**Background**

Electricians and network installers end four-pair data cables in wall plates, surface boxes and patch panels. They need an unshielded Cat6 RJ45 socket that is wired with a punch-down tool and snaps into a standard keystone opening. They buy it by the hundred and compare prices, so this is a cheap product and cost weighs heavily.

**Goals**

- Cat6 to 250 MHz: near-end crosstalk loss at least 54 dB at 100 MHz and 46 dB at 250 MHz; far-end at least 43 dB at 100 MHz.
- Power over Ethernet at 57 V; 1.5 A per contact.
- 750 matings. Each contact presses with at least 0.98 N, also after a six-position plug has been inserted.
- Takes solid wires of 22 to 26 AWG from cables up to 6.5 mm, using a 110 or LSA impact tool. Any position can be rewired with any of these sizes. Finished wires are covered and held.
- One finger frees the jack from its panel, with at most 15 N.

**Constraints**

- Panel: 1.6 mm thick; nose 14.5 x 16 mm, within 0.3 mm; 19.2 mm from the nose's underside to the opening's upper edge.
- Plug to IEC 60603-7: opening 11.9 x 6.8 mm, within 0.15 mm; contact pitch 1.02 mm; latch slots 6.3 and 4.06 mm wide. Behind its latch faces the plug needs 6 mm for its body and 8.3 mm for its nose.
- With everything fitted: at most 37 mm long, 21 mm wide and 25 mm high.
- Loads: 50 N pull on a latched plug; 20 N pull on the cable.
- Indoors, -20 to 60 °C; structural plastics to UL 94 V-0.
- 1,000,000 a year.

## Design

## What loads the jack

Positions are in millimetres: x back from the front face, y from the centre plane, z up from the nose's underside. Four cases set the structure:

- A 50 N pull on the plug goes through its latch into the nose, then into the panel.
- A 20 N pull on the cable must bypass the wire joints.
- The impact tool strikes each wire while the jack lies upside down on a bench.
- A finger bends the panel latch, and may push harder than needed.

The electrical difficulty is the plug itself: pair 3-6 straddles pair 4-5, and the jack has to cancel the crosstalk that this causes.

## Fitting eight wires behind a 14.5 mm nose

| Choice | Taken | Alternative | Why it loses |
|---|---|---|---|
| Wire positions | two rows of four, 3.8 mm apart | one row of eight | 8 x 3.8 = 30.4 mm: too wide across the jack; lengthwise behind x 11.5 it ends at 41.9 mm, over the 37 allowed |
| Circuit | springs and forks on a four-layer board | spring and fork in one stamped strip | cheaper, but gives no layers for the small coupling plates that cancel crosstalk, nor an easy way to trim them |
| Body | housing open at the rear, with a separate cover | one moulding with a rear wall | the wall would block the board's way in |

The rows point down and the cable runs between them. The channel is 7.3 mm wide at its narrowest, between the pips that hold the caps.

## Contact force in a short nose

Each spring is 0.45 mm square beryllium copper wire, hardened after forming. It leaves the board, turns through a 1.2 mm radius loop in front of the board's edge and slopes back at 24 degrees. The loop leaves about 13 mm of wire free to flex in the nose, which keeps the force steadier over the range of plug blades.

The arm is formed 5 degrees further than it sits, so its tip is preloaded on a bar in the housing. The tips run in 0.55 mm comb slots. The solder tails stand in two rows, at x 7.4 and 9.0. In a single row, 0.8 mm holes at 1.02 mm pitch would leave only 0.22 mm between them.

Phosphor bronze wire would be cheaper. With the lowest blade and the thinnest board I estimate 1.0 N for it, but only 0.9 N on contacts 1 and 8 after a six-position plug, under the 0.98 N needed. The highest blade would also bring its loop to about its yield of 800 MPa. Beryllium copper is stiffer, at 128 against 110 GPa, which gives 1.0 x 128/110 = 1.16 N and 0.9 x 128/110 = 1.05 N. The highest blade brings its loop to 800 x 128/110 = 930 MPa, below its yield of about 1100 MPa.

## Gripping 26 AWG without ruining the fork on 22

The forks are 0.4 mm phosphor bronze with a 0.32 mm slot, 0.08 mm under the thinnest conductor. Each arm moves 0.04 mm over a 3.2 mm lever. With a mean arm of 0.92 x 0.4 mm, 3EIδ/L³ gives about 10 N; allowing for give at the root I expect 8 N. A wider relief behind the slot lets the arms flex.

Thicker wires set the arms: 22 AWG moves each by 0.16 mm, about three times their elastic travel. A stiffer fork would be worse there and a softer one would grip 26 AWG less. Arms three times as long and as wide would serve both, but two of them take 2 x 3 x 0.92 = 5.5 mm on a 3.8 mm pitch, so the limit stays with this fork.

The wire slots end at z 4.1, level with the outer ledge on which the tool trims the wires. The blow passes through fork shoulders and block into the board, then into the roof's side strips, which start 0.9 mm outboard of the forks' centre line. From there it reaches the bench through two pads on the rear cover and, at the front, through the panel hook pressed onto its rests.

Two caps then cover the wires. Their ribs enter the slots on both sides of each fork.

## A latch that cannot be overbent

The panel latch is a 12 mm wide arm, 0.92 mm thick at its root, on a 1.0 mm thick post above the roof. The hook stands 1.05 mm proud. Rests under it end the travel at 1.2 mm, at about 4.6 N. With the finger pressing about 10 mm from the root, the root sees 4.6 x 10 / (12 x 0.92² / 6) = 27 MPa, nominal.

Behind the panel the finger reaches the arm only about 5 mm from the root. With arm and post a quarter thicker, the latch would take an estimated 19 N there, over the 15 N allowed. As drawn it takes 19 x 0.8³ = 9.7 N.

Hook and fixed rib stand 1.8 mm in front of the shoulders, which leaves 0.2 mm for paint and for tilting the jack in.

## Keeping the cable's pull off the joints

The cable is tied to a lug on the rear cover. A shelf on the cover hooks into the terminal block about 2 mm above the lug's mid-height; the cover's snap arms lie about 5 mm above it. Two clips carry the pull on from block to nose.

- Cover hook: 20 N / (3.8 x 0.6 mm) = 9 MPa.
- Each clip: 10 N / (1.5 x 1.2 mm) = 6 MPa, plus 28 MPa of bending from a 1 mm offset.

A spigot on the block lies under the housing's bar and keeps the clips down in their windows.

## Materials and processes at a million a year

| Piece | Material | Process | What it asks of the shape |
|---|---|---|---|
| Housing | ABS V0 | injection moulding, front and rear slides | rooms that widen toward their openings; windows for the clips |
| Rear cover | ABS V0 | injection moulding | parts under its feet; leaning shut-offs |
| Terminal block | PC V0 | injection moulding, slides for the side grooves | tapered towers and fork pockets |
| Contact holder | PA6 V0 | injection moulding | grooves and comb along the pull |
| Caps (2) | PA6 V0 | injection moulding | detents open through the floor |
| Springs (4 short, 4 long) | beryllium copper | wire forming, then age-hardening; nickel, then 1.27 µm gold on the arm | generous loop radii |
| Forks (8) | phosphor bronze | progressive stamping, tin plating | slot no narrower than 0.8 of the thickness |
| Board | FR4, 1.0 mm | etched, drilled and routed in panels | staggered holes |
| Labels (2) | PET film | die-cutting from a roll | round corners |

There are no screws or catalogue components. The cable tie isn't among the pieces: it has to be packed with the jack or come from the installer. Wire, strip, film and laminate are bought as stock.

## Building it from the inside out

1. Push the springs into the holder's grooves and comb.
2. Press the holder's pegs into the board.
3. Press in the forks up to their shoulders; their tails are 0.09 mm tight across the corners and stand upright. Solder all sixteen tails.
4. Set the terminal block over the forks.
5. Slide this insert into the housing from behind until its clips snap.
6. Slide on the rear cover until it snaps into housing and block.
7. Stick on the labels and test the wire map.
8. Pack the two caps beside the jack.

## Check against the brief

| Target | Verdict |
|---|---|
| Crosstalk | To be tested. A first-order estimate puts near-end loss on the limits, with no margin for laminate tolerance on pairs 3-6 and 4-5; far-end is about 45 dB. The plates need trimming on a network analyser, and must first be laid out with some margin: the model's board has no tracks or plates yet |
| 57 V, 1.5 A | To be tested. A long spring is about 7.5 milliohm and loses 1.5² x 0.0075 = 0.017 W |
| 750 matings | To be tested |
| 0.98 N per contact | To be tested: an estimated 0.9 x 128/110 = 1.05 N on contacts 1 and 8 after a six-position plug, with lowest blade and thinnest board. That is close to the limit, so contacts 1 and 8 must be measured after a six-position plug. Otherwise about 1.16 N or more |
| 22 to 26 AWG | Grip to be tested, with wires punched down by both 110 and LSA tools |
| Rewiring with any size | Missed: a slot should not take a thinner wire than it has held. Question to the buyer: may a position be rewired with the same or a thicker size only? |
| Cable to 6.5 mm | Met: the lug's seat has a 3.3 mm radius |
| Wires covered and held | Met by the two caps; holding force to be tested |
| Finger release, 15 N | Met by calculation: 4.6 N at the end stop with the finger on the hook, in front of the panel; 19 x 0.8³ = 9.7 N behind the panel, about 5 mm from the root. So thin a latch gives way sooner to a plug's push, which the push test below must cover |
| Nose | Met: 14.3 to 14.5 mm wide, 16.0 to 16.2 mm high, against 14.5 x 16 mm within 0.3 mm |
| Panel 1.6 mm; 19.2 mm to upper edge | Met: 1.8 mm gap; at the panel the latch surface is 19.23 mm above the drafted underside, and the arm flexes by the 0.03 mm |
| Plug opening | Met at nominal size: 11.9 x 6.8 mm at the stop, 12.03 x 6.93 mm at the face. That leaves about 0.02 mm for moulding tolerance at the face, so before release the socket must be drawn about 0.07 mm smaller both ways, which centres its taper in the tolerance, and then be measured on first parts |
| Contact pitch, latch slots | Met: 1.02 mm; 6.3 and 4.06 mm |
| Room for the plug | Met: 6.1 mm for the body, 8.6 mm for the nose, where 6 and 8.3 mm are needed |
| Size | Met: 32.9 x 18.3 x 22.7 mm with caps on; 37 x 21 x 25 mm allowed |
| 50 N on the plug | Not shown at 60 °C: each catch shears at 25 / 3.2 mm² = 8 MPa and bears 25 / 1.0 mm² = 25 MPa; the pull is low, so the two lower shoulders take most of it, at about 10 MPa. ABS yields at about 40 MPa when cool, but roughly a third less at 60 °C, which leaves the catches next to no margin. They must be pull-tested warm; if they give, the housing needs a plastic that keeps its strength better, such as PC |
| 20 N on the cable | To be tested: about 33 MPa in the clips with the pull shared evenly, but the cable's axis lies 5.5 mm below the cover's hook, which adds bending that has yet to be worked out |
| -20 to 60 °C | To be tested, mainly for creep |
| UL 94 V-0 | V0 grades for all structural plastics; thinnest sections to be tested |
| 1,000,000 a year | Processes suit it; tool capacity not planned yet, and needed before release |
| Low cost | Open: not costed. That must be done before tools are ordered, starting with the four-layer board, the gold and the beryllium copper |

Two more risks stay open. The panel hook's face is square and holds a plug's push by friction, so it needs a push test; if it slips, the face must be undercut. PA6 melts below soldering temperature, so the holder relies on a short soldering time with the board between it and the heat. Soldering trials must show that it keeps its shape, or it needs a nylon that melts higher, such as PA46.

The buyer's answer on rewiring must be in hand before the jack is released. If any size must be able to follow any other, a fork with about three times the elastic travel has to be worked out for the 3.8 mm pitch; the model that follows doesn't have one.

design.py (build123d, millimetres) builds the pieces and their assembly, and ends with product, the parts list, where each made piece names the folder of its shop programs. Its other words: bodies: what moves as one, the first standing still; joins: how the copies of a body hold; flexible: thin and springy; order: each copy with the way it comes from, and how far; show: about six seconds of the product at work; beside: lies by the product; limbs: a latch, tab or flap that bends as part of its piece; yearly: how many are made in a year; spec: the ratings, loads, sizes and flows of such a product; tools: tool points with their payload.

FILE: design.py
"""Cat6 punch-down keystone jack. x runs back from the face, z up from the underside of the nose."""
import math

from build123d import *


DRAFT, SHUT_OFF = 0.5, 3  # on walls, and where the halves of a mould shut on each other
LEAN, SHUT = math.tan(math.radians(DRAFT)), math.tan(math.radians(SHUT_OFF))
PLAY, ROOM = 0.05, 0.15  # between pieces that bear on each other, and pieces that pass
GATE_Y, GATE_ROOM = (7, 8), 0.5  # the gates at the rear of housing and block, and the room before a gate for its vestige

# Keystone face, shoulders, panel latch and fixed rib. The nose has its full width in the panel, and tapers to the front
NOSE_W, NOSE_H, NOSE_R = 14.5, 16, 0.5
WIDTH, LENGTH, WALL = 18, 28.3, 1.2
SHOULDER_X, FLANGE_END, ROOF_END = 9.8, 11.4, 26.9
FLANGE_X = 10.25  # a flange thick enough to fill
SHOULDER_LOW, SHOULDER_HIGH = 1.2, 14.6
PANEL, PANEL_PLAY = 1.6, 0.2  # the play takes paint, and the tilt as the jack goes in
HOOK_X = SHOULDER_X - PANEL - PANEL_PLAY
LATCH_W, LATCH_TIP, LATCH_ROOT, LATCH_END, LATCH_R = 12, 5.2, 16.35, 17.35, 0.6
LATCH_PIVOT, LATCH_UNDER, LATCH_TOP, HOOK_TOP, LATCH_SWING = 17.4, 18.23, 19.15, 20.2, 7.5
REST_Y, REST_TOP = (2, 3.2), 17.08
RIB_W, RIB_X = 10, 5.2
LEGEND_W, LEGEND_Z, LEGEND_DEEP = 9, (11.9, 14.7), 0.2

# RJ45 socket, IEC 60603-7; its catches must be 1.4 long or more, and the plug's place is measured from their rear faces
SOCKET_W, SOCKET_H, SOCKET_Z, PITCH = 11.9, 6.8, 4, 1.02
SOCKET_TOP = SOCKET_Z + SOCKET_H
NOTCH_W, TAB_W, CATCH_X, CATCH_Z, NOTCH_Z = 6.3, 4.06, 1.6, 2, 1.1
LIP_Z = 0.7  # a lip thick enough to fill
STOP_X = CATCH_X + 6.1
PIN_Y = {pin: (4.5 - pin) * PITCH for pin in range(1, 9)}

# Board and the room round it
BOARD_Z, BOARD_T, BOARD_HALF = 12.8, 1, 8.85
BOARD_TOP = BOARD_Z + BOARD_T
ROOF_UNDER = BOARD_TOP + PLAY
TONGUE_X, TONGUE_HALF = 4.5, 5.8
TAIL_END, TAIL_ROOM, TAIL_FRONT, TAIL_HALF, CHANNEL_HALF = 14.4, 14.9, 1.8, 4.2, 6.8
TAIL_HOLE, PEG_HOLE = 0.8, 1

# Spring contacts of square wire, and their holder
WIRE, WIRE_EDGE, TAIL_R, LOOP_R, KINK_R = 0.45, 0.05, 0.7, 1.2, 1.5
RISE, KINK, PRELOAD = 50, 24, 5
LEG_Z, LOOP_X, LOOP_LOW, LOOP_HIGH, KINK_X, ARM_L = 12.4, 2.7, 11, 13.6, 3.4, 5.1
SHORT_X, LONG_X = 7.4, 9
ODD, EVEN = (1, 3, 5, 7), (2, 4, 6, 8)
TAIL_X = {pin: SHORT_X if pin in ODD else LONG_X for pin in PIN_Y}
HOLDER_X, HOLDER_END, HOLDER_HALF, HOLDER_Z = 5, FLANGE_END, 4.85, 11.2
COMB_X, COMB_END, COMB_Z, COMB_SLOT = STOP_X + 0.1, 9.7, 8.6, 0.55
PEG_X, PEG_Y, CRUSH_X, CRUSH_R, TIGHT = 10.4, 4.3, (5.7, 10.4), 0.4, 0.03

# Terminal block, 110 and LSA
BLOCK_X, SLOT_PITCH, SLOT_W = FLANGE_END + 0.1, 3.8, 0.8
BLOCK_MID = (BLOCK_X + ROOF_END) / 2
SLOT_X = [BLOCK_MID + (i - 1.5) * SLOT_PITCH for i in range(4)]
TOWER_Z, TOWER_TIP, TOWER_OUT, MOUTH_W, MOUTH_H = -1.5, 7.95, 8.2, 1.9, 1.3
LEDGE_Z, LEDGE_TOP, GROOVE_Z, BASE_Z = 4.1, 6.2, 6.9, 7.5  # the slots end level with the ledge, on which the tool trims the wires
TOWER_IN, WEB_Z, POCKET_TIP, POCKET_MOUTH = 3.95, 10.85, 2.25, 1.6
PIP_X, PIP_Z, PIP_D, PIP_H = (BLOCK_MID - SLOT_PITCH, BLOCK_MID + SLOT_PITCH), 1.7, 1.5, 0.3
CLIP_Y, CLIP_Z, CLIP_X = (4.45, 5.95), 1.1, 5.05
SPIGOT_X, SPIGOT_HALF, SPIGOT_Z = 10.2, 3.5, (COMB_Z - 2 * WALL, COMB_Z - WALL - PLAY)
LABEL_L, LABEL_H, LABEL_T, LABEL_R = 15, 6.1, 0.1, 1

# Insulation displacement forks for 22 to 26 AWG; lengths from their shoulders
FORK_Y, FORK_T, FORK_W, FORK_TIP, FORK_SLOT, FORK_RELIEF = 5.9, 0.4, 2.7, 1.6, 0.32, 0.5
FORK_L, FORK_VEE, FORK_ROOT, FORK_TAPER, FORK_TAIL, RELIEF_R = 11.8, 1, 6, 4.5, 0.8, 0.24

# Rear cover
COVER_X, COVER_Z, COVER_TOP = ROOF_END + 0.1, 7.9, 16.6
FOOT_X, FOOT_IN, FOOT_UNDER, FOOT_TOP = 20.7, 4.4, 16.3, 18
PAD_X, PAD_Y, PAD_TOP = 21.3, (5.9, 7.5), 19.3
LUG_END, LUG_HALF, LUG_TOP = 32.9, 6, 10.3
TIE_L, TIE_W, TIE_Y, SEAT_R, SEAT_DEEP = 2.9, 1.4, 3.4, 3.3, 1
SHELF_X, SHELF_HALF, SHELF_Z, UNDERCUT = 16, 1.9, (9, WEB_Z - PLAY), 15
RAIL_X, RAIL_IN, RAIL_OUT, RAIL_Z = 15.5, 4.3, 5.3, 14
SNAP_W, SNAP_T, BARB, BARB_L = 2.2, 1.05, 0.6, 2

# Retention cap: its floor seats on the towers as its tips reach the ledges
CAP_L, CAP_W, CAP_FLOOR = 18.3, 7.3, 1
CAP_H = CAP_FLOOR + LEDGE_Z - TOWER_Z
CAP_RIB_TOP, CAP_GAP = 5.3, 0.9
CAP_RIB, CAP_EDGE = 0.75, 0.55  # ribs and tips thick enough to fill
VEE_W, VEE_Z = 1.7, 5.3
CROSS_Y, CROSS_W, SADDLE_TOP, SADDLE_LOW, SADDLE_R = (2.8, 3.9), 5.2, 2.5, 1.7, 4
DETENT_W, DETENT_DEEP = 1.1, 0.4
CAPS_AT = [(5.3, -27.5), (21.6, -26.5)]

ROWS = (1, -1)


def area(u0, u1, v0, v1):
    """A rectangle between these bounds, in the open sketch."""
    with Locations(((u0 + u1) / 2, (v0 + v1) / 2)):
        Rectangle(abs(u1 - u0), abs(v1 - v0))


def both_sides(half):
    """An outline that is symmetric about u = 0, from its one half."""
    return half + [(-u, v) for u, v in reversed(half)]


def drafted(y0, y1, z0, z1, tip, root):
    """A bar along x with these sizes at its tip, that swells by the draft toward its root."""
    grow, way = abs(root - tip) * LEAN, math.copysign(1, tip - root)
    plane = Plane((root, (y0 + y1) / 2, (z0 + z1) / 2), x_dir=(0, 1, 0), z_dir=(way, 0, 0))
    face = Face.make_rect(abs(y1 - y0) + 2 * grow, z1 - z0 + 2 * grow, plane)
    return Solid.extrude_taper(face, (tip - root, 0, 0), DRAFT)


def field(half, x, deep, lean=0):
    """A symmetric outline in y and z, from its one half, carried along x. Its face starts at x and leans by so much on the way down."""
    top = half[0][1]
    return Solid.extrude(Face(Wire.make_polygon([(x + (top - z) * lean, y, z) for y, z in both_sides(half)])), (deep, 0, 0))


def clip_rooms(side):
    """The pocket for a clip of the block, and the window under it for the barb."""
    pocket = drafted(side * (CLIP_Y[0] - 0.1), side * (CLIP_Y[1] + 0.1), CLIP_Z - PLAY, CLIP_Z + WALL + BARB + PLAY, CATCH_X, FLANGE_END)
    size = Vector(BARB_L + 2 * ROOM, CLIP_Y[1] - CLIP_Y[0] + 0.2, 2 * CLIP_Z)
    window = Solid.make_box(*size).translate(Vector(CLIP_X + PLAY - size.X / 2, side * sum(CLIP_Y) / 2) - size / 2)
    return pocket, window - pocket


def make_housing():
    top = lambda x: NOSE_H + x * LEAN
    with BuildPart() as housing:
        # Nose
        grow = FLANGE_X * LEAN
        with BuildSketch(Plane((FLANGE_X, 0, NOSE_H / 2), x_dir=(0, 1, 0), z_dir=(-1, 0, 0))):
            RectangleRounded(NOSE_W, NOSE_H + 2 * grow, NOSE_R + grow)
        extrude(amount=FLANGE_X, taper=DRAFT)
        fillet(housing.faces().sort_by(Axis.X)[0].edges(), 0.3)
        # Flange with its four shoulders, and the roof over the board
        with BuildSketch(Plane.XZ):
            Polygon((SHOULDER_X, -0.1), (FLANGE_END - BOARD_TOP * LEAN, -0.1), (FLANGE_END, ROOF_UNDER), (ROOF_END, ROOF_UNDER),
                    (ROOF_END, top(ROOF_END)), (SHOULDER_X, top(SHOULDER_X)), align=None)
            with Locations((FLANGE_X, SHOULDER_LOW)):
                Rectangle(1, SHOULDER_HIGH - SHOULDER_LOW, align=(Align.MAX, Align.MIN), mode=Mode.SUBTRACT)
        extrude(amount=WIDTH / 2, both=True)
        fillet(housing.edges().filter_by(lambda e: abs(e.center().Y) > WIDTH / 2 - 0.1 and e.center().Z > NOSE_H), 0.25)
        # Panel latch: the arm is thinner than its post, and does most of the bending
        tip_under = LATCH_UNDER + (LATCH_ROOT - LATCH_TIP) * LEAN
        with BuildSketch(Plane.XZ) as latch:
            Polygon((LATCH_ROOT, NOSE_H), (LATCH_END + 0.03, NOSE_H), (LATCH_END, LATCH_TOP), (HOOK_X, LATCH_TOP), (HOOK_X, HOOK_TOP),
                    (HOOK_X - 0.3, HOOK_TOP), (LATCH_TIP, tip_under + 0.55), (LATCH_TIP, tip_under), (LATCH_ROOT, LATCH_UNDER), align=None)
            fillet(latch.vertices().filter_by(lambda v: v.X > HOOK_X + 1 and v.Y > NOSE_H + 1), LATCH_R)
            fillet(latch.vertices().filter_by(lambda v: v.X < HOOK_X - 0.1), 0.25)
        extrude(amount=LATCH_W / 2, both=True)
        fillet(housing.edges().filter_by(Axis.Y).filter_by(lambda e: abs(e.length - LATCH_W) < 0.1 and e.center().Z < NOSE_H + 1), LATCH_R)
        # Two rests under the hook end its travel at 1.2, and take the blow of the punch-down tool off the arm
        for side in ROWS:
            add(drafted(side * REST_Y[0], side * REST_Y[1], NOSE_H - 0.5, REST_TOP, HOOK_X, LATCH_ROOT + 0.1))
        # Fixed rib
        with BuildSketch(Plane.XZ):
            Polygon((RIB_X, 0), (HOOK_X - 0.6, TOWER_Z), (HOOK_X, TOWER_Z), (HOOK_X, 0), align=None)
        extrude(amount=RIB_W / 2, both=True)
        # Legend field, socket, and the stepped notch for the plug's latch
        with BuildSketch(Plane.YZ):
            area(-LEGEND_W / 2, LEGEND_W / 2, *LEGEND_Z)
        extrude(amount=LEGEND_DEEP, mode=Mode.SUBTRACT)
        add(drafted(-SOCKET_W / 2, SOCKET_W / 2, SOCKET_Z, SOCKET_TOP, STOP_X, -1), mode=Mode.SUBTRACT)
        with BuildSketch(Plane.YZ):
            area(-NOTCH_W / 2, NOTCH_W / 2, CATCH_Z, SOCKET_Z + 1)
        extrude(amount=CATCH_X, mode=Mode.SUBTRACT)
        with BuildSketch(Plane.XZ):
            Polygon((0, LIP_Z), (CATCH_X, NOTCH_Z), (CATCH_X, SOCKET_Z), (0, SOCKET_Z), align=None)
        extrude(amount=TAB_W / 2, both=True, mode=Mode.SUBTRACT)
        # Rooms that open to the rear
        for half, z0, z1, floor in [(NOTCH_W / 2, NOTCH_Z, COMB_Z - WALL, CATCH_X),  # nose of the plug
                                    (SOCKET_W / 2 - 0.1, SOCKET_Z, COMB_Z - WALL, STOP_X + WALL),  # behind the plug's stop
                                    (HOLDER_HALF + ROOM, COMB_Z, BOARD_Z, STOP_X),  # comb
                                    (HOLDER_HALF + ROOM, SOCKET_TOP, BOARD_Z, WALL),  # springs
                                    (TONGUE_HALF + ROOM, BOARD_Z - ROOM, BOARD_TOP, WALL),  # board
                                    (TAIL_HALF, BOARD_Z, TAIL_ROOM, TAIL_FRONT)]:  # loops and solder tails
            add(drafted(-half, half, z0, z1, floor, FLANGE_END), mode=Mode.SUBTRACT)
        for side in ROWS:
            add(clip_rooms(side), mode=Mode.SUBTRACT)
        # Channel for the solder tails, and two rails that the rear cover hooks behind
        ceiling = lambda x: TAIL_ROOM + (x - TAIL_FRONT) * LEAN
        with BuildSketch(Plane.XZ):
            Polygon((FLANGE_END, ROOF_UNDER), (ROOF_END, ROOF_UNDER), (ROOF_END, ceiling(ROOF_END)), (FLANGE_END, ceiling(FLANGE_END)), align=None)
        extrude(amount=CHANNEL_HALF, both=True, mode=Mode.SUBTRACT)
        for side in ROWS:
            add(drafted(side * (RAIL_IN + 0.1), side * RAIL_OUT, RAIL_Z + 0.1, TAIL_ROOM + 0.5, ROOF_END, RAIL_X))
    return housing.part


def cover_back():
    """Half of the field on the back of the rear cover that is drawn upward with the lug; its edge leans for the shut-off."""
    half = GATE_Y[1] + 0.15
    return [(half + (FOOT_UNDER - COVER_Z) * SHUT, FOOT_UNDER), (half, COVER_Z)]


def shelf_side(z):
    """End view of a point on the side of the shelf, which is widest at its hook and leans for the shut-off."""
    return SHELF_HALF + (z - WEB_Z - BARB) * SHUT, z


def hook_face(z, play=0):
    """Side view of a point on the leaning face by which the shelf hooks into the block."""
    return SHELF_X + play + (z - WEB_Z) * math.tan(math.radians(UNDERCUT)), z


def make_rear_cover():
    with BuildPart() as cover:
        # Wall and two feet, drafted both ways from the feet's underside
        with BuildSketch(Plane.XY.offset(FOOT_UNDER)) as plan:
            area(FOOT_X, LENGTH, -WIDTH / 2, WIDTH / 2)
            fillet(plan.vertices(), 0.35)
        extrude(amount=FOOT_TOP - FOOT_UNDER, taper=DRAFT)
        extrude(plan.sketch, amount=COVER_Z - FOOT_UNDER, taper=DRAFT)
        with BuildSketch(Plane.XZ):
            area(0, LUG_END, COVER_TOP, PAD_TOP)
            area(0, COVER_X, FOOT_UNDER, PAD_TOP)
        extrude(amount=FOOT_IN, both=True, mode=Mode.SUBTRACT)
        fillet(cover.edges().group_by(Axis.Z)[-1], 0.3)
        with BuildSketch(Plane.XZ):
            Polygon((0, COVER_Z), (COVER_X + (ROOF_UNDER - COVER_Z) * LEAN, COVER_Z), (COVER_X, ROOF_UNDER), (COVER_X, FOOT_UNDER), (0, FOOT_UNDER), align=None)
        extrude(amount=WIDTH, both=True, mode=Mode.SUBTRACT)
        add(field(cover_back(), LENGTH, -0.3, LEAN))
        # A groove inside the wall clears the gates of housing and block
        with BuildSketch(Plane.XY.offset(COVER_Z)):
            area(ROOF_END - 1, ROOF_END + GATE_ROOM + (FOOT_UNDER - COVER_Z) * LEAN, GATE_Y[0] - 0.15, GATE_Y[1] + 0.15)
        extrude(amount=FOOT_UNDER - COVER_Z, taper=DRAFT, mode=Mode.SUBTRACT)
        # Pads on which, with the latch, the jack stands under the punch-down tool
        with BuildSketch(Plane.XY.offset(FOOT_TOP)) as pads:
            for side in ROWS:
                area(PAD_X, LENGTH - 0.35, side * PAD_Y[0], side * PAD_Y[1])
            fillet(pads.vertices(), 0.4)
        extrude(amount=PAD_TOP - FOOT_TOP)
        fillet(cover.edges().group_by(Axis.Z)[-1], 0.3)
        # Lug for a cable tie
        with BuildSketch(Plane.XY.offset(COVER_Z)) as lug:
            area(LENGTH - 0.5, LUG_END, -LUG_HALF, LUG_HALF)
            fillet(lug.vertices().group_by(Axis.X)[-1], 0.3)
            with Locations(*[(LUG_END - WALL - TIE_L / 2, side * TIE_Y) for side in ROWS]):
                RectangleRounded(TIE_L, TIE_W, 0.3, mode=Mode.SUBTRACT)
        extrude(amount=LUG_TOP - COVER_Z)
        # Seat for the cable
        with BuildSketch(Plane.YZ):
            with Locations((0, COVER_Z + SEAT_DEEP - SEAT_R)):
                Circle(SEAT_R)
        extrude(amount=LUG_END, mode=Mode.SUBTRACT)
        tip, hook_top = SHELF_X - BARB_L, WEB_Z + BARB
        add(field([shelf_side(COVER_TOP), shelf_side(SHELF_Z[1])], COVER_X + 0.1, -1, -LEAN), mode=Mode.SUBTRACT)
        with BuildPart():
            with BuildSketch(Plane.XZ):
                Polygon((tip, SHELF_Z[0]), (COVER_X + 0.5, SHELF_Z[0]), (COVER_X + 0.5, SHELF_Z[1]), hook_face(SHELF_Z[1]), hook_face(hook_top),
                        (SHELF_X - 0.4, hook_top), (tip, SHELF_Z[1] - 0.2), align=None)
            extrude(amount=WIDTH, both=True)
            add(field([shelf_side(COVER_TOP), shelf_side(COVER_Z)], 0, LENGTH), mode=Mode.INTERSECT)
        # Two snap arms
        catch, outer = RAIL_X - PLAY, RAIL_IN - PLAY
        arm = [(COVER_X + 0.5, outer - SNAP_W), (COVER_X + 0.5, outer), (catch, outer), (catch, RAIL_IN + BARB),
               (catch - 0.4, RAIL_IN + BARB), (catch - BARB_L, outer - 0.2), (catch - BARB_L, outer - SNAP_W)]
        with BuildSketch(Plane.XY.offset(ROOF_UNDER + PLAY)):
            Polygon(*arm, align=None)
            mirror(about=Plane.XZ)
        extrude(amount=SNAP_T)
    return cover.part


def pin_section(z):
    """The room over a pip at this height. Under the web, its three open sides lean for the shut-off."""
    grow = (min(z, WEB_Z) - PIP_Z) * SHUT
    inner, back = TOWER_IN - PIP_H - 0.1 - grow, TOWER_IN + 0.1 + (z - PIP_Z) * LEAN
    return Wire.make_rect(PIP_D + 2 * grow, back - inner, Plane((0, (inner + back) / 2, z)))


def block_cores():
    """The hollows of the block that open toward the board."""
    # Funnels that lead the forks to the wire slots, and leave their arms room to spread
    sections = [(0, FORK_W + 0.2, POCKET_MOUTH), (FORK_TAPER, FORK_W + 0.1, 1.1), (FORK_L + 0.3, POCKET_TIP, FORK_T + 0.1)]
    funnel = Solid.make_loft([Wire.make_rect(w, t, Plane.XY.offset(BOARD_Z - deep)) for deep, w, t in sections], ruled=True)
    # Windows over the pips, and one for the hook of the rear cover
    pin = Solid.make_loft([pin_section(z) for z in (PIP_Z, WEB_Z, BOARD_Z)], ruled=True)
    front, low = SHELF_X - BARB_L - 2 * ROOM, SHELF_Z[1]
    window = Wire.make_polygon([(x, -SHELF_HALF - ROOM, z) for x, z in [(front, low), hook_face(low, PLAY), hook_face(BOARD_Z, PLAY), (front, BOARD_Z)]])
    # A notch in the front clears the gate of the contact holder
    notch = field([(1.1, BOARD_Z), (1, HOLDER_Z + 0.2)], HOLDER_END + GATE_ROOM + 0.05, -1, -LEAN)
    return [*[Pos(x, side * FORK_Y) * funnel for x in SLOT_X for side in ROWS],
            *[Pos(x, 0) * Rot(Z=turn) * pin for x in PIP_X for turn in (0, 180)],
            Solid.extrude(Face(window), (0, 2 * (SHELF_HALF + ROOM), 0)), notch]


def block_front():
    """Half of the field over clips and spigot that is drawn upward with their backs; its edges lean for the shut-off."""
    low, high, inner, outer = CLIP_Z + WALL - 0.4, SPIGOT_Z[1] - 0.3, CLIP_Y[0] - 0.25, CLIP_Y[1] + 0.5
    return [(outer + (BOARD_Z - low) * SHUT, BOARD_Z), (outer, low), (inner, low), (inner - (high - low) * SHUT, high)]

def make_terminal_block():
    with BuildPart() as block:
        # Two rows with a ledge outside, and the web between them
        with BuildSketch(Plane.YZ.offset(BLOCK_X)) as section:
            Polygon(*both_sides([(TOWER_IN - 0.05, WEB_Z), (TOWER_IN + 0.05, TOWER_Z + 0.6), (TOWER_IN + 0.6, TOWER_Z), (TOWER_TIP - 0.3, TOWER_Z),
                                 (TOWER_TIP, TOWER_Z + 0.4), (TOWER_OUT, LEDGE_Z), (WIDTH / 2, LEDGE_Z), (WIDTH / 2, LEDGE_TOP),
                                 (TOWER_OUT, GROOVE_Z), (TOWER_OUT, BASE_Z), (BOARD_HALF, BASE_Z), (BOARD_HALF, BOARD_Z)]), align=None)
            fillet(section.vertices().filter_by(lambda v: abs(v.X) < TOWER_IN), 0.8)
            fillet(section.vertices().filter_by(lambda v: abs(v.X) > BOARD_HALF + 0.1), 0.25)
        extrude(amount=ROOF_END - BLOCK_X)
        # Wall between socket and cable channel, which ends short of the slots and clear of the punch-down tool
        edge = LEDGE_Z + 0.5
        with BuildSketch(Plane.XZ):
            Polygon((BLOCK_X, BOARD_Z), (BLOCK_X, edge), (BLOCK_X + WALL - 0.1, edge), (BLOCK_X + WALL, BOARD_Z), align=None)
        extrude(amount=TOWER_IN + 0.2, both=True)
        # Draft on the ends, and four wire slots with their mouths
        with BuildSketch(Plane.XZ):
            half, lean = (ROOF_END - BLOCK_X) / 2, (BOARD_Z - TOWER_Z) * LEAN
            with Locations((BLOCK_MID, 0)):
                Polygon(*both_sides([(half - 0.4, TOWER_Z), (half - lean, TOWER_Z + 0.4), (half, BOARD_Z)]), align=None)
            with Locations(*[(x, 0) for x in SLOT_X]):
                Polygon(*both_sides([(MOUTH_W / 2, TOWER_Z), (SLOT_W / 2 + 0.04, TOWER_Z + MOUTH_H), (SLOT_W / 2, LEDGE_Z)]), align=None, mode=Mode.SUBTRACT)
        extrude(amount=WIDTH, both=True, mode=Mode.INTERSECT)
        # Two clips that tie the block to the nose, with draft on the face above them
        add(field(block_front(), BLOCK_X, 0.4, -LEAN))
        root, top, tip = BLOCK_X + 0.3, CLIP_Z + WALL, CLIP_X - BARB_L
        with BuildSketch(Plane.XZ.offset(CLIP_Y[0]), Plane.XZ.offset(-CLIP_Y[1])):
            Polygon((root, CLIP_Z), (root, top), (CLIP_X, top), (tip, top - 0.4),
                    (tip, CLIP_Z + 0.2), (CLIP_X - 0.4, CLIP_Z - PLAY - BARB), (CLIP_X, CLIP_Z - PLAY - BARB), (CLIP_X, CLIP_Z), align=None)
        extrude(amount=CLIP_Y[1] - CLIP_Y[0], dir=(0, -1, 0))
        # A spigot under the housing's bar, which keeps the clips down in their windows
        with BuildSketch(Plane.XZ):
            Polygon((root, SPIGOT_Z[0]), (root, SPIGOT_Z[1]), (SPIGOT_X + 0.3, SPIGOT_Z[1]), (SPIGOT_X, SPIGOT_Z[1] - 0.3), (SPIGOT_X, SPIGOT_Z[0]), align=None)
        extrude(amount=SPIGOT_HALF, both=True)
        add(block_cores(), mode=Mode.SUBTRACT)
        # Four domed pips inside the towers, over which the caps snap on and off with about 20 N
        with Locations(*[(x, side * (TOWER_IN - PIP_H + PIP_D / 2), PIP_Z) for x in PIP_X for side in ROWS]):
            Sphere(PIP_D / 2)
    return block.part


def make_contact_holder():
    with BuildPart() as holder:
        # Its underside clears springs that a six-position plug lifts
        with BuildSketch(Plane.XZ):
            Polygon((HOLDER_X, HOLDER_Z + 0.4), (COMB_X, HOLDER_Z), (COMB_X, COMB_Z + 0.1), (HOLDER_END, COMB_Z + 0.1), (HOLDER_END, BOARD_Z), (HOLDER_X, BOARD_Z), align=None)
        extrude(amount=HOLDER_HALF, both=True)
        # Four crush ribs that centre it in the housing
        with BuildSketch(Plane.XY.offset(BOARD_Z)):
            with Locations(*[(x, side * (HOLDER_HALF + ROOM + (x - WALL) * LEAN + TIGHT - CRUSH_R)) for x in CRUSH_X for side in ROWS]):
                Circle(CRUSH_R)
        extrude(amount=HOLDER_Z + 0.4 - BOARD_Z)
        # Comb in which the tips of the springs run
        with BuildSketch(Plane.XY.offset(COMB_Z)):
            for y in PIN_Y.values():
                area(COMB_X, COMB_END, y - COMB_SLOT / 2, y + COMB_SLOT / 2)
        extrude(amount=HOLDER_Z - COMB_Z, mode=Mode.SUBTRACT)
        # Grooves that grip the flat sides of the springs' legs, and a recess that keeps their lands off the solder pads
        with BuildSketch(Plane.XY.offset(LEG_Z - WIRE / 2)):
            for pin, y in PIN_Y.items():
                area(HOLDER_X, TAIL_X[pin] + WIRE / 2, y - WIRE / 2 + TIGHT, y + WIRE / 2 - TIGHT)
        extrude(amount=1, mode=Mode.SUBTRACT)
        with BuildSketch(Plane.XY.offset(BOARD_Z - ROOM)):
            area(HOLDER_X, LONG_X + TAIL_HOLE / 2 + 0.3, -PEG_Y, PEG_Y)
        extrude(amount=1, mode=Mode.SUBTRACT)
        # Two pegs that are pressed into the board
        with BuildSketch(Plane.XY.offset(BOARD_Z)):
            with Locations(*[(PEG_X, side * PEG_Y) for side in ROWS]):
                Circle(PEG_HOLE / 2 + TIGHT)
        extrude(amount=BOARD_T - PLAY)
        chamfer(holder.edges().group_by(Axis.Z)[-1], 0.15)
    return holder.part


def spring_steps(tail_x):
    """The wire from its solder tail to its tip: a straight, then a bend (degrees, radius), and so on. The leg rises into a wide loop before the board's edge."""
    sin, cos = math.sin(math.radians(RISE)), math.cos(math.radians(RISE))
    slope = (LOOP_HIGH - LEG_Z - 2 * LOOP_R * (1 - cos)) / sin
    leg = tail_x - TAIL_R - LOOP_X - 2 * LOOP_R * sin - slope * cos
    return [(TAIL_END - LEG_Z - TAIL_R, -90, TAIL_R), (leg, -RISE, LOOP_R), (slope, 90 + RISE, LOOP_R),
            (LOOP_HIGH - LOOP_LOW - 2 * LOOP_R, 90, LOOP_R), (KINK_X - LOOP_X, -KINK, KINK_R)]


def spring_wire(tail_x):
    """Its tip is preloaded on the bar under the comb. The arm stands low enough to press on the lowest standard blade with the thinnest board."""
    with BuildPart() as spring:
        with BuildLine():
            at, way = Vector(0, 0), Vector(0, -1)
            for straight, angle, radius in spring_steps(tail_x):
                line = Line(at, at + way * straight)
                arc = JernArc(line @ 1, way, radius, angle)
                at, way = arc @ 1, arc % 1
            Line(at, at + way * ARM_L)
        with BuildSketch(Plane.XZ):
            RectangleRounded(WIRE, WIRE, WIRE_EDGE)
        sweep()
    return spring.part


def make_short_spring():
    return spring_wire(SHORT_X)


def make_long_spring():
    return spring_wire(LONG_X)


def fork_outline():
    """The fork before it is slit, with its shoulders on v = 0. The corners of its tail are 0.09 tight in the board, and hold it upright for soldering."""
    tail = TAIL_END - BOARD_Z
    return both_sides([(FORK_TIP / 2, -FORK_L), (FORK_W / 2, -FORK_TAPER), (FORK_W / 2, 0),
                       (FORK_TAIL / 2, 0), (FORK_TAIL / 2, tail - 0.5), (FORK_TAIL / 2 - 0.2, tail)])


def fork_slit():
    """The V that cuts the insulation, the slit that grips the copper, and the round-ended relief behind it."""
    mouth, grip_end = FORK_TIP / 2 - 0.2, LEDGE_Z - BOARD_Z
    return both_sides([(mouth, -FORK_L - 0.4), (mouth, -FORK_L), (FORK_SLOT / 2, -FORK_L + FORK_VEE), (FORK_SLOT / 2, grip_end),
                       (FORK_RELIEF / 2, grip_end + 1), (FORK_RELIEF / 2, -FORK_ROOT)])


def make_fork():
    """Its tapered arms are short enough to press through the insulation of 26 AWG; thicker wires set them a little."""
    with BuildPart() as fork:
        with BuildSketch(Plane.XZ) as blank:
            Polygon(*fork_outline(), align=None)
            Polygon(*fork_slit(), align=None, mode=Mode.SUBTRACT)
            fillet(blank.vertices().filter_by(lambda v: abs(v.Y + FORK_ROOT) < 0.1), RELIEF_R)
        extrude(amount=FORK_T / 2, both=True)
    return fork.part


def make_board():
    """Four layers, whose tracks cancel the plug's crosstalk. It lies turned over in the jack, so its y is the jack's -y."""
    with BuildPart() as board:
        with BuildSketch() as outline:
            area(TONGUE_X, BLOCK_X, -TONGUE_HALF, TONGUE_HALF)
            area(BLOCK_X, ROOF_END, -BOARD_HALF, BOARD_HALF)
            fillet(outline.vertices().filter_by(lambda v: abs(v.Y) < BOARD_HALF - 1), 0.5)
            with Locations(*[(TAIL_X[pin], -y) for pin, y in PIN_Y.items()], *[(x, side * FORK_Y) for x in SLOT_X for side in ROWS]):
                Circle(TAIL_HOLE / 2, mode=Mode.SUBTRACT)
            with Locations(*[(PEG_X, side * PEG_Y) for side in ROWS]):
                Circle(PEG_HOLE / 2, mode=Mode.SUBTRACT)
        extrude(amount=BOARD_T)
    return board.part


def make_label():
    with BuildPart() as label:
        with BuildSketch():
            RectangleRounded(LABEL_L, LABEL_H, LABEL_R)
        extrude(amount=LABEL_T)
    return label.part


def cap_detents():
    """A round-ended groove in each cross wall, open through the floor, that snaps 0.3 deep over a pip of the block. Its three open sides lean for the shut-off."""
    apex = CAP_FLOOR + PIP_Z - TOWER_Z + DETENT_W / 2 / math.sin(math.radians(SHUT_OFF))
    back, out = CROSS_Y[1] - DETENT_DEEP, CROSS_Y[1] + 0.5
    with BuildPart() as grooves:
        with BuildSketch(Plane.XZ) as outline:
            Polygon((-apex * SHUT, 0), (apex * SHUT, 0), (0, apex), align=None)
            fillet(outline.vertices().sort_by(Axis.Y)[-1], DETENT_W / 2)
        extrude(amount=CAP_L, both=True)
        with BuildSketch(Plane.YZ):
            Polygon((back, 0), (out + CAP_H * SHUT, 0), (out, CAP_H), (back, CAP_H), align=None)
            mirror(about=Plane.YZ)
        extrude(amount=CAP_W, both=True, mode=Mode.INTERSECT)
    return grooves.part


def make_cap():
    """It bridges both rows over two wires a side; its end walls press on the tapered towers."""
    detents = cap_detents()
    inner, ribs = TOWER_TIP, [side * SLOT_PITCH / 2 for side in ROWS]
    with BuildPart() as cap:
        # Floor, end walls that thin toward their tips, and two saddles that lie over the cable
        with BuildSketch():
            RectangleRounded(CAP_W, CAP_L, 0.3)
        extrude(amount=CAP_H, taper=DRAFT)
        fillet(cap.edges().group_by(Axis.Z)[0], 0.2)
        with BuildSketch(Plane.YZ):
            Polygon(*both_sides([(CROSS_Y[1], SADDLE_TOP), (CROSS_Y[1], CAP_FLOOR), (inner, CAP_FLOOR), (inner + 0.04, CAP_RIB_TOP),
                                 (CAP_L / 2 - CAP_H * LEAN - CAP_EDGE, CAP_H)]), align=None)
            with Locations((0, SADDLE_LOW + SADDLE_R)):
                Circle(SADDLE_R)
        extrude(amount=CAP_W, both=True, mode=Mode.SUBTRACT)
        with BuildSketch(Plane.XY.offset(CAP_FLOOR)):
            Rectangle(CAP_W - 2 * WALL, 2 * CROSS_Y[1])
        extrude(amount=CAP_H, mode=Mode.SUBTRACT)
        # Notches for the ends of the wires
        with BuildSketch(Plane.XZ) as notches:
            with Locations(*[(x, 0) for x in ribs]):
                Polygon(*both_sides([(0.25, VEE_Z), (VEE_W / 2, CAP_H)]), align=None)
            fillet(notches.vertices().group_by(Axis.Y)[0], 0.25)
        extrude(amount=CAP_L, both=True, mode=Mode.SUBTRACT)
        # Cross walls
        with BuildSketch(Plane.XY.offset(CAP_FLOOR)):
            for side in ROWS:
                area(-CROSS_W / 2, CROSS_W / 2, side * CROSS_Y[0], side * (CROSS_Y[1] + 0.05))
        extrude(amount=CAP_RIB_TOP - CAP_FLOOR, taper=DRAFT)
        fillet(cap.edges().filter_by_position(Axis.Z, CAP_RIB_TOP - 0.01, CAP_RIB_TOP + 0.01).filter_by(lambda e: abs(e.center().Y) < CROSS_Y[1]), 0.2)
        # Ribs that press the wires home on both sides of each fork
        with BuildSketch(Plane.XY.offset(CAP_FLOOR)):
            for x in ribs:
                for side in ROWS:
                    area(x - CAP_RIB / 2, x + CAP_RIB / 2, side * (CROSS_Y[1] - 0.3), side * (FORK_Y - CAP_GAP / 2))
                    area(x - CAP_RIB / 2, x + CAP_RIB / 2, side * (FORK_Y + CAP_GAP / 2), side * (inner + 0.3))
        extrude(amount=CAP_RIB_TOP - CAP_FLOOR, taper=DRAFT)
        tops = cap.edges().filter_by_position(Axis.Z, CAP_RIB_TOP - 0.01, CAP_RIB_TOP + 0.01).filter_by(Axis.X)
        fillet(tops.filter_by(lambda e: abs(abs(e.center().Y) - FORK_Y) < CAP_GAP), 0.4)
        add(detents, mode=Mode.SUBTRACT)
    return cap.part


if __name__ == "__main__":
    jack = Location((0, 0, -TOWER_Z))
    short_spring, long_spring, fork, label, cap = make_short_spring(), make_long_spring(), make_fork(), make_label(), make_cap()
    label_x, label_z = BLOCK_MID + 0.15, BASE_Z + LABEL_H / 2
    assembly = Compound(children=[
        jack * make_housing(),  # Housing-1
        jack * make_rear_cover(),  # Rear cover-1
        jack * make_terminal_block(),  # Terminal block-1
        jack * Location((0, 0, BOARD_TOP), (180, 0, 0)) * make_board(),  # Board-1
        jack * make_contact_holder(),  # Contact holder-1
        *[jack * Location((SHORT_X, PIN_Y[pin], TAIL_END), (90, 0, 0)) * short_spring for pin in ODD],  # Short spring contact
        *[jack * Location((LONG_X, PIN_Y[pin], TAIL_END), (90, 0, 0)) * long_spring for pin in EVEN],  # Long spring contact
        *[jack * Location((x, side * FORK_Y, BOARD_Z)) * fork for side in ROWS for x in SLOT_X],  # IDC fork
        *[jack * Location((label_x, side * BOARD_HALF, label_z), (-90 * side, 0, 0)) * label for side in ROWS],  # Label
        *[Location((x, y, 0)) * cap for x, y in CAPS_AT],  # Cap
    ])

SPRINGS = [f"{kind} spring contact-{n}" for kind in ("Short", "Long") for n in range(1, 5)]
FORKS = [f"IDC fork-{n}" for n in range(1, 9)]
BLUE, WHITE = "#0a93cf plastic", "#e9e9e6 plastic"

product = {
    "name": "Cat6 punch-down keystone jack",
    "yearly": 1000000,
    "pieces": {
        "Housing": {"folder": "housing", "material": "ABS V0", "finish": BLUE},
        "Rear cover": {"folder": "rear_cover", "material": "ABS V0", "finish": BLUE},
        "Terminal block": {"folder": "terminal_block", "material": "PC V0", "finish": WHITE},
        "Board": {"folder": "board", "material": "FR4", "finish": "green"},
        "Contact holder": {"folder": "contact_holder", "material": "PA6 V0", "finish": "black plastic"},
        # The springs are C17200 wire, age-hardened after forming, which yields at about 1100 MPa, the forks hard C5191 strip
        "Short spring contact": {"folder": "short_spring", "material": "beryllium copper", "finish": "gold", "flexible": True},
        "Long spring contact": {"folder": "long_spring", "material": "beryllium copper", "finish": "gold", "flexible": True},
        "IDC fork": {"folder": "fork", "material": "phosphor bronze", "finish": "tin"},
        "Label": {"folder": "label", "material": "PET", "finish": "white plastic"},  # self-adhesive, printed with the wiring colours
        "Cap": {"folder": "cap", "material": "PA6 V0", "finish": WHITE},
    },
    "bodies": {"jack": ["Housing-1"]},
    "joins": [
        *[[contact, "Board-1", "solder"] for contact in SPRINGS + FORKS],
        *[[fork, "Board-1", "press"] for fork in FORKS],
        ["Contact holder-1", "Board-1", "press"],
        ["Terminal block-1", "Housing-1", "snap"],
        ["Rear cover-1", "Housing-1", "snap"],
        ["Rear cover-1", "Terminal block-1", "snap"],
        ["Label-1", "Terminal block-1", "glue"],
        ["Label-2", "Terminal block-1", "glue"],
    ],
    "limbs": [  # a plug also bends the eight springs, and the snap arms and clips bend once as they go in
        # Arm and post both bend, until the hook meets its rests: about 4.6 N at the tip
        {"name": "latch", "of": "Housing-1", "box": [[0, -LATCH_W, LATCH_PIVOT], [LATCH_END + 1, LATCH_W, HOOK_TOP + 1]],
         "at": [(LATCH_ROOT + LATCH_END) / 2, 0, LATCH_PIVOT], "axis": [0, -1, 0], "range": [0, LATCH_SWING]},
    ],
    "beside": ["Cap-1", "Cap-2"],  # as sold; after wiring they are pushed onto the towers and snap over the pips
    "order": [
        {"group": "contacts", "steps": [{"put": ["Contact holder-1"]}, {"put": SPRINGS, "from": [-1, 0, 0], "travel": 10}]},
        {"group": "insert", "steps": [
            {"put": ["Board-1"]},
            {"put": ["@contacts"], "from": [0, 0, -1], "travel": 5},
            {"put": FORKS, "from": [0, 0, -1], "travel": 5},  # pressed in to their shoulders; then all sixteen tails are soldered
            {"put": ["Terminal block-1"], "from": [0, 0, -1], "travel": 16}]},
        {"put": ["Housing-1"]},
        {"put": ["@insert"], "from": [1, 0, 0], "travel": 28},
        {"put": ["Rear cover-1"], "from": [1, 0, 0], "travel": 16},
        {"put": ["Label-1"], "from": [0, 1, 0], "travel": 5},
        {"put": ["Label-2"], "from": [0, -1, 0], "travel": 5},
        {"put": ["Cap-1", "Cap-2"], "from": [0, 0, 1], "travel": 10},
    ],
    "show": [
        {"move": {"latch": 6}, "seconds": 2},  # the panel's edge rides up the hook
        {"move": {"latch": 0}, "seconds": 0.5},  # and the latch snaps in
        {"move": {"latch": LATCH_SWING}, "seconds": 2},  # a finger frees the jack
        {"move": {"latch": 0}, "seconds": 1.5},
    ],
    "spec": {
        "mates": [["Housing-1", "RJ45 jack"], ["Housing-1", "keystone jack"]],
        "swap": {"pull": [1, 0, 0], "grip": "Terminal block-1", "release": "latch", "tools": False},  # it tilts off its rib first, and rewiring takes a punch-down tool
        "volts": 57, "watts": 0.1,  # its own loss under power over Ethernet, 0.48 A a line
        "grams": 10,  # at most
        "loads": [{"on": "Housing-1", "newtons": 50, "way": [-1, 0, 0], "at": [CATCH_X, (NOTCH_W + TAB_W) / 4, CATCH_Z - TOWER_Z]},  # pull on a latched plug, shared by both catches
                  {"on": "Rear cover-1", "newtons": 20, "way": [1, 0, 0], "at": [LUG_END - WALL, TIE_Y, LUG_TOP - TOWER_Z]}],  # pull on the tied cable
        "amps": {"Short spring contact-1": 1.5, "Long spring contact-1": 1.5, "IDC fork-1": 1.5},  # each of the eight lines has this rating
    },
}
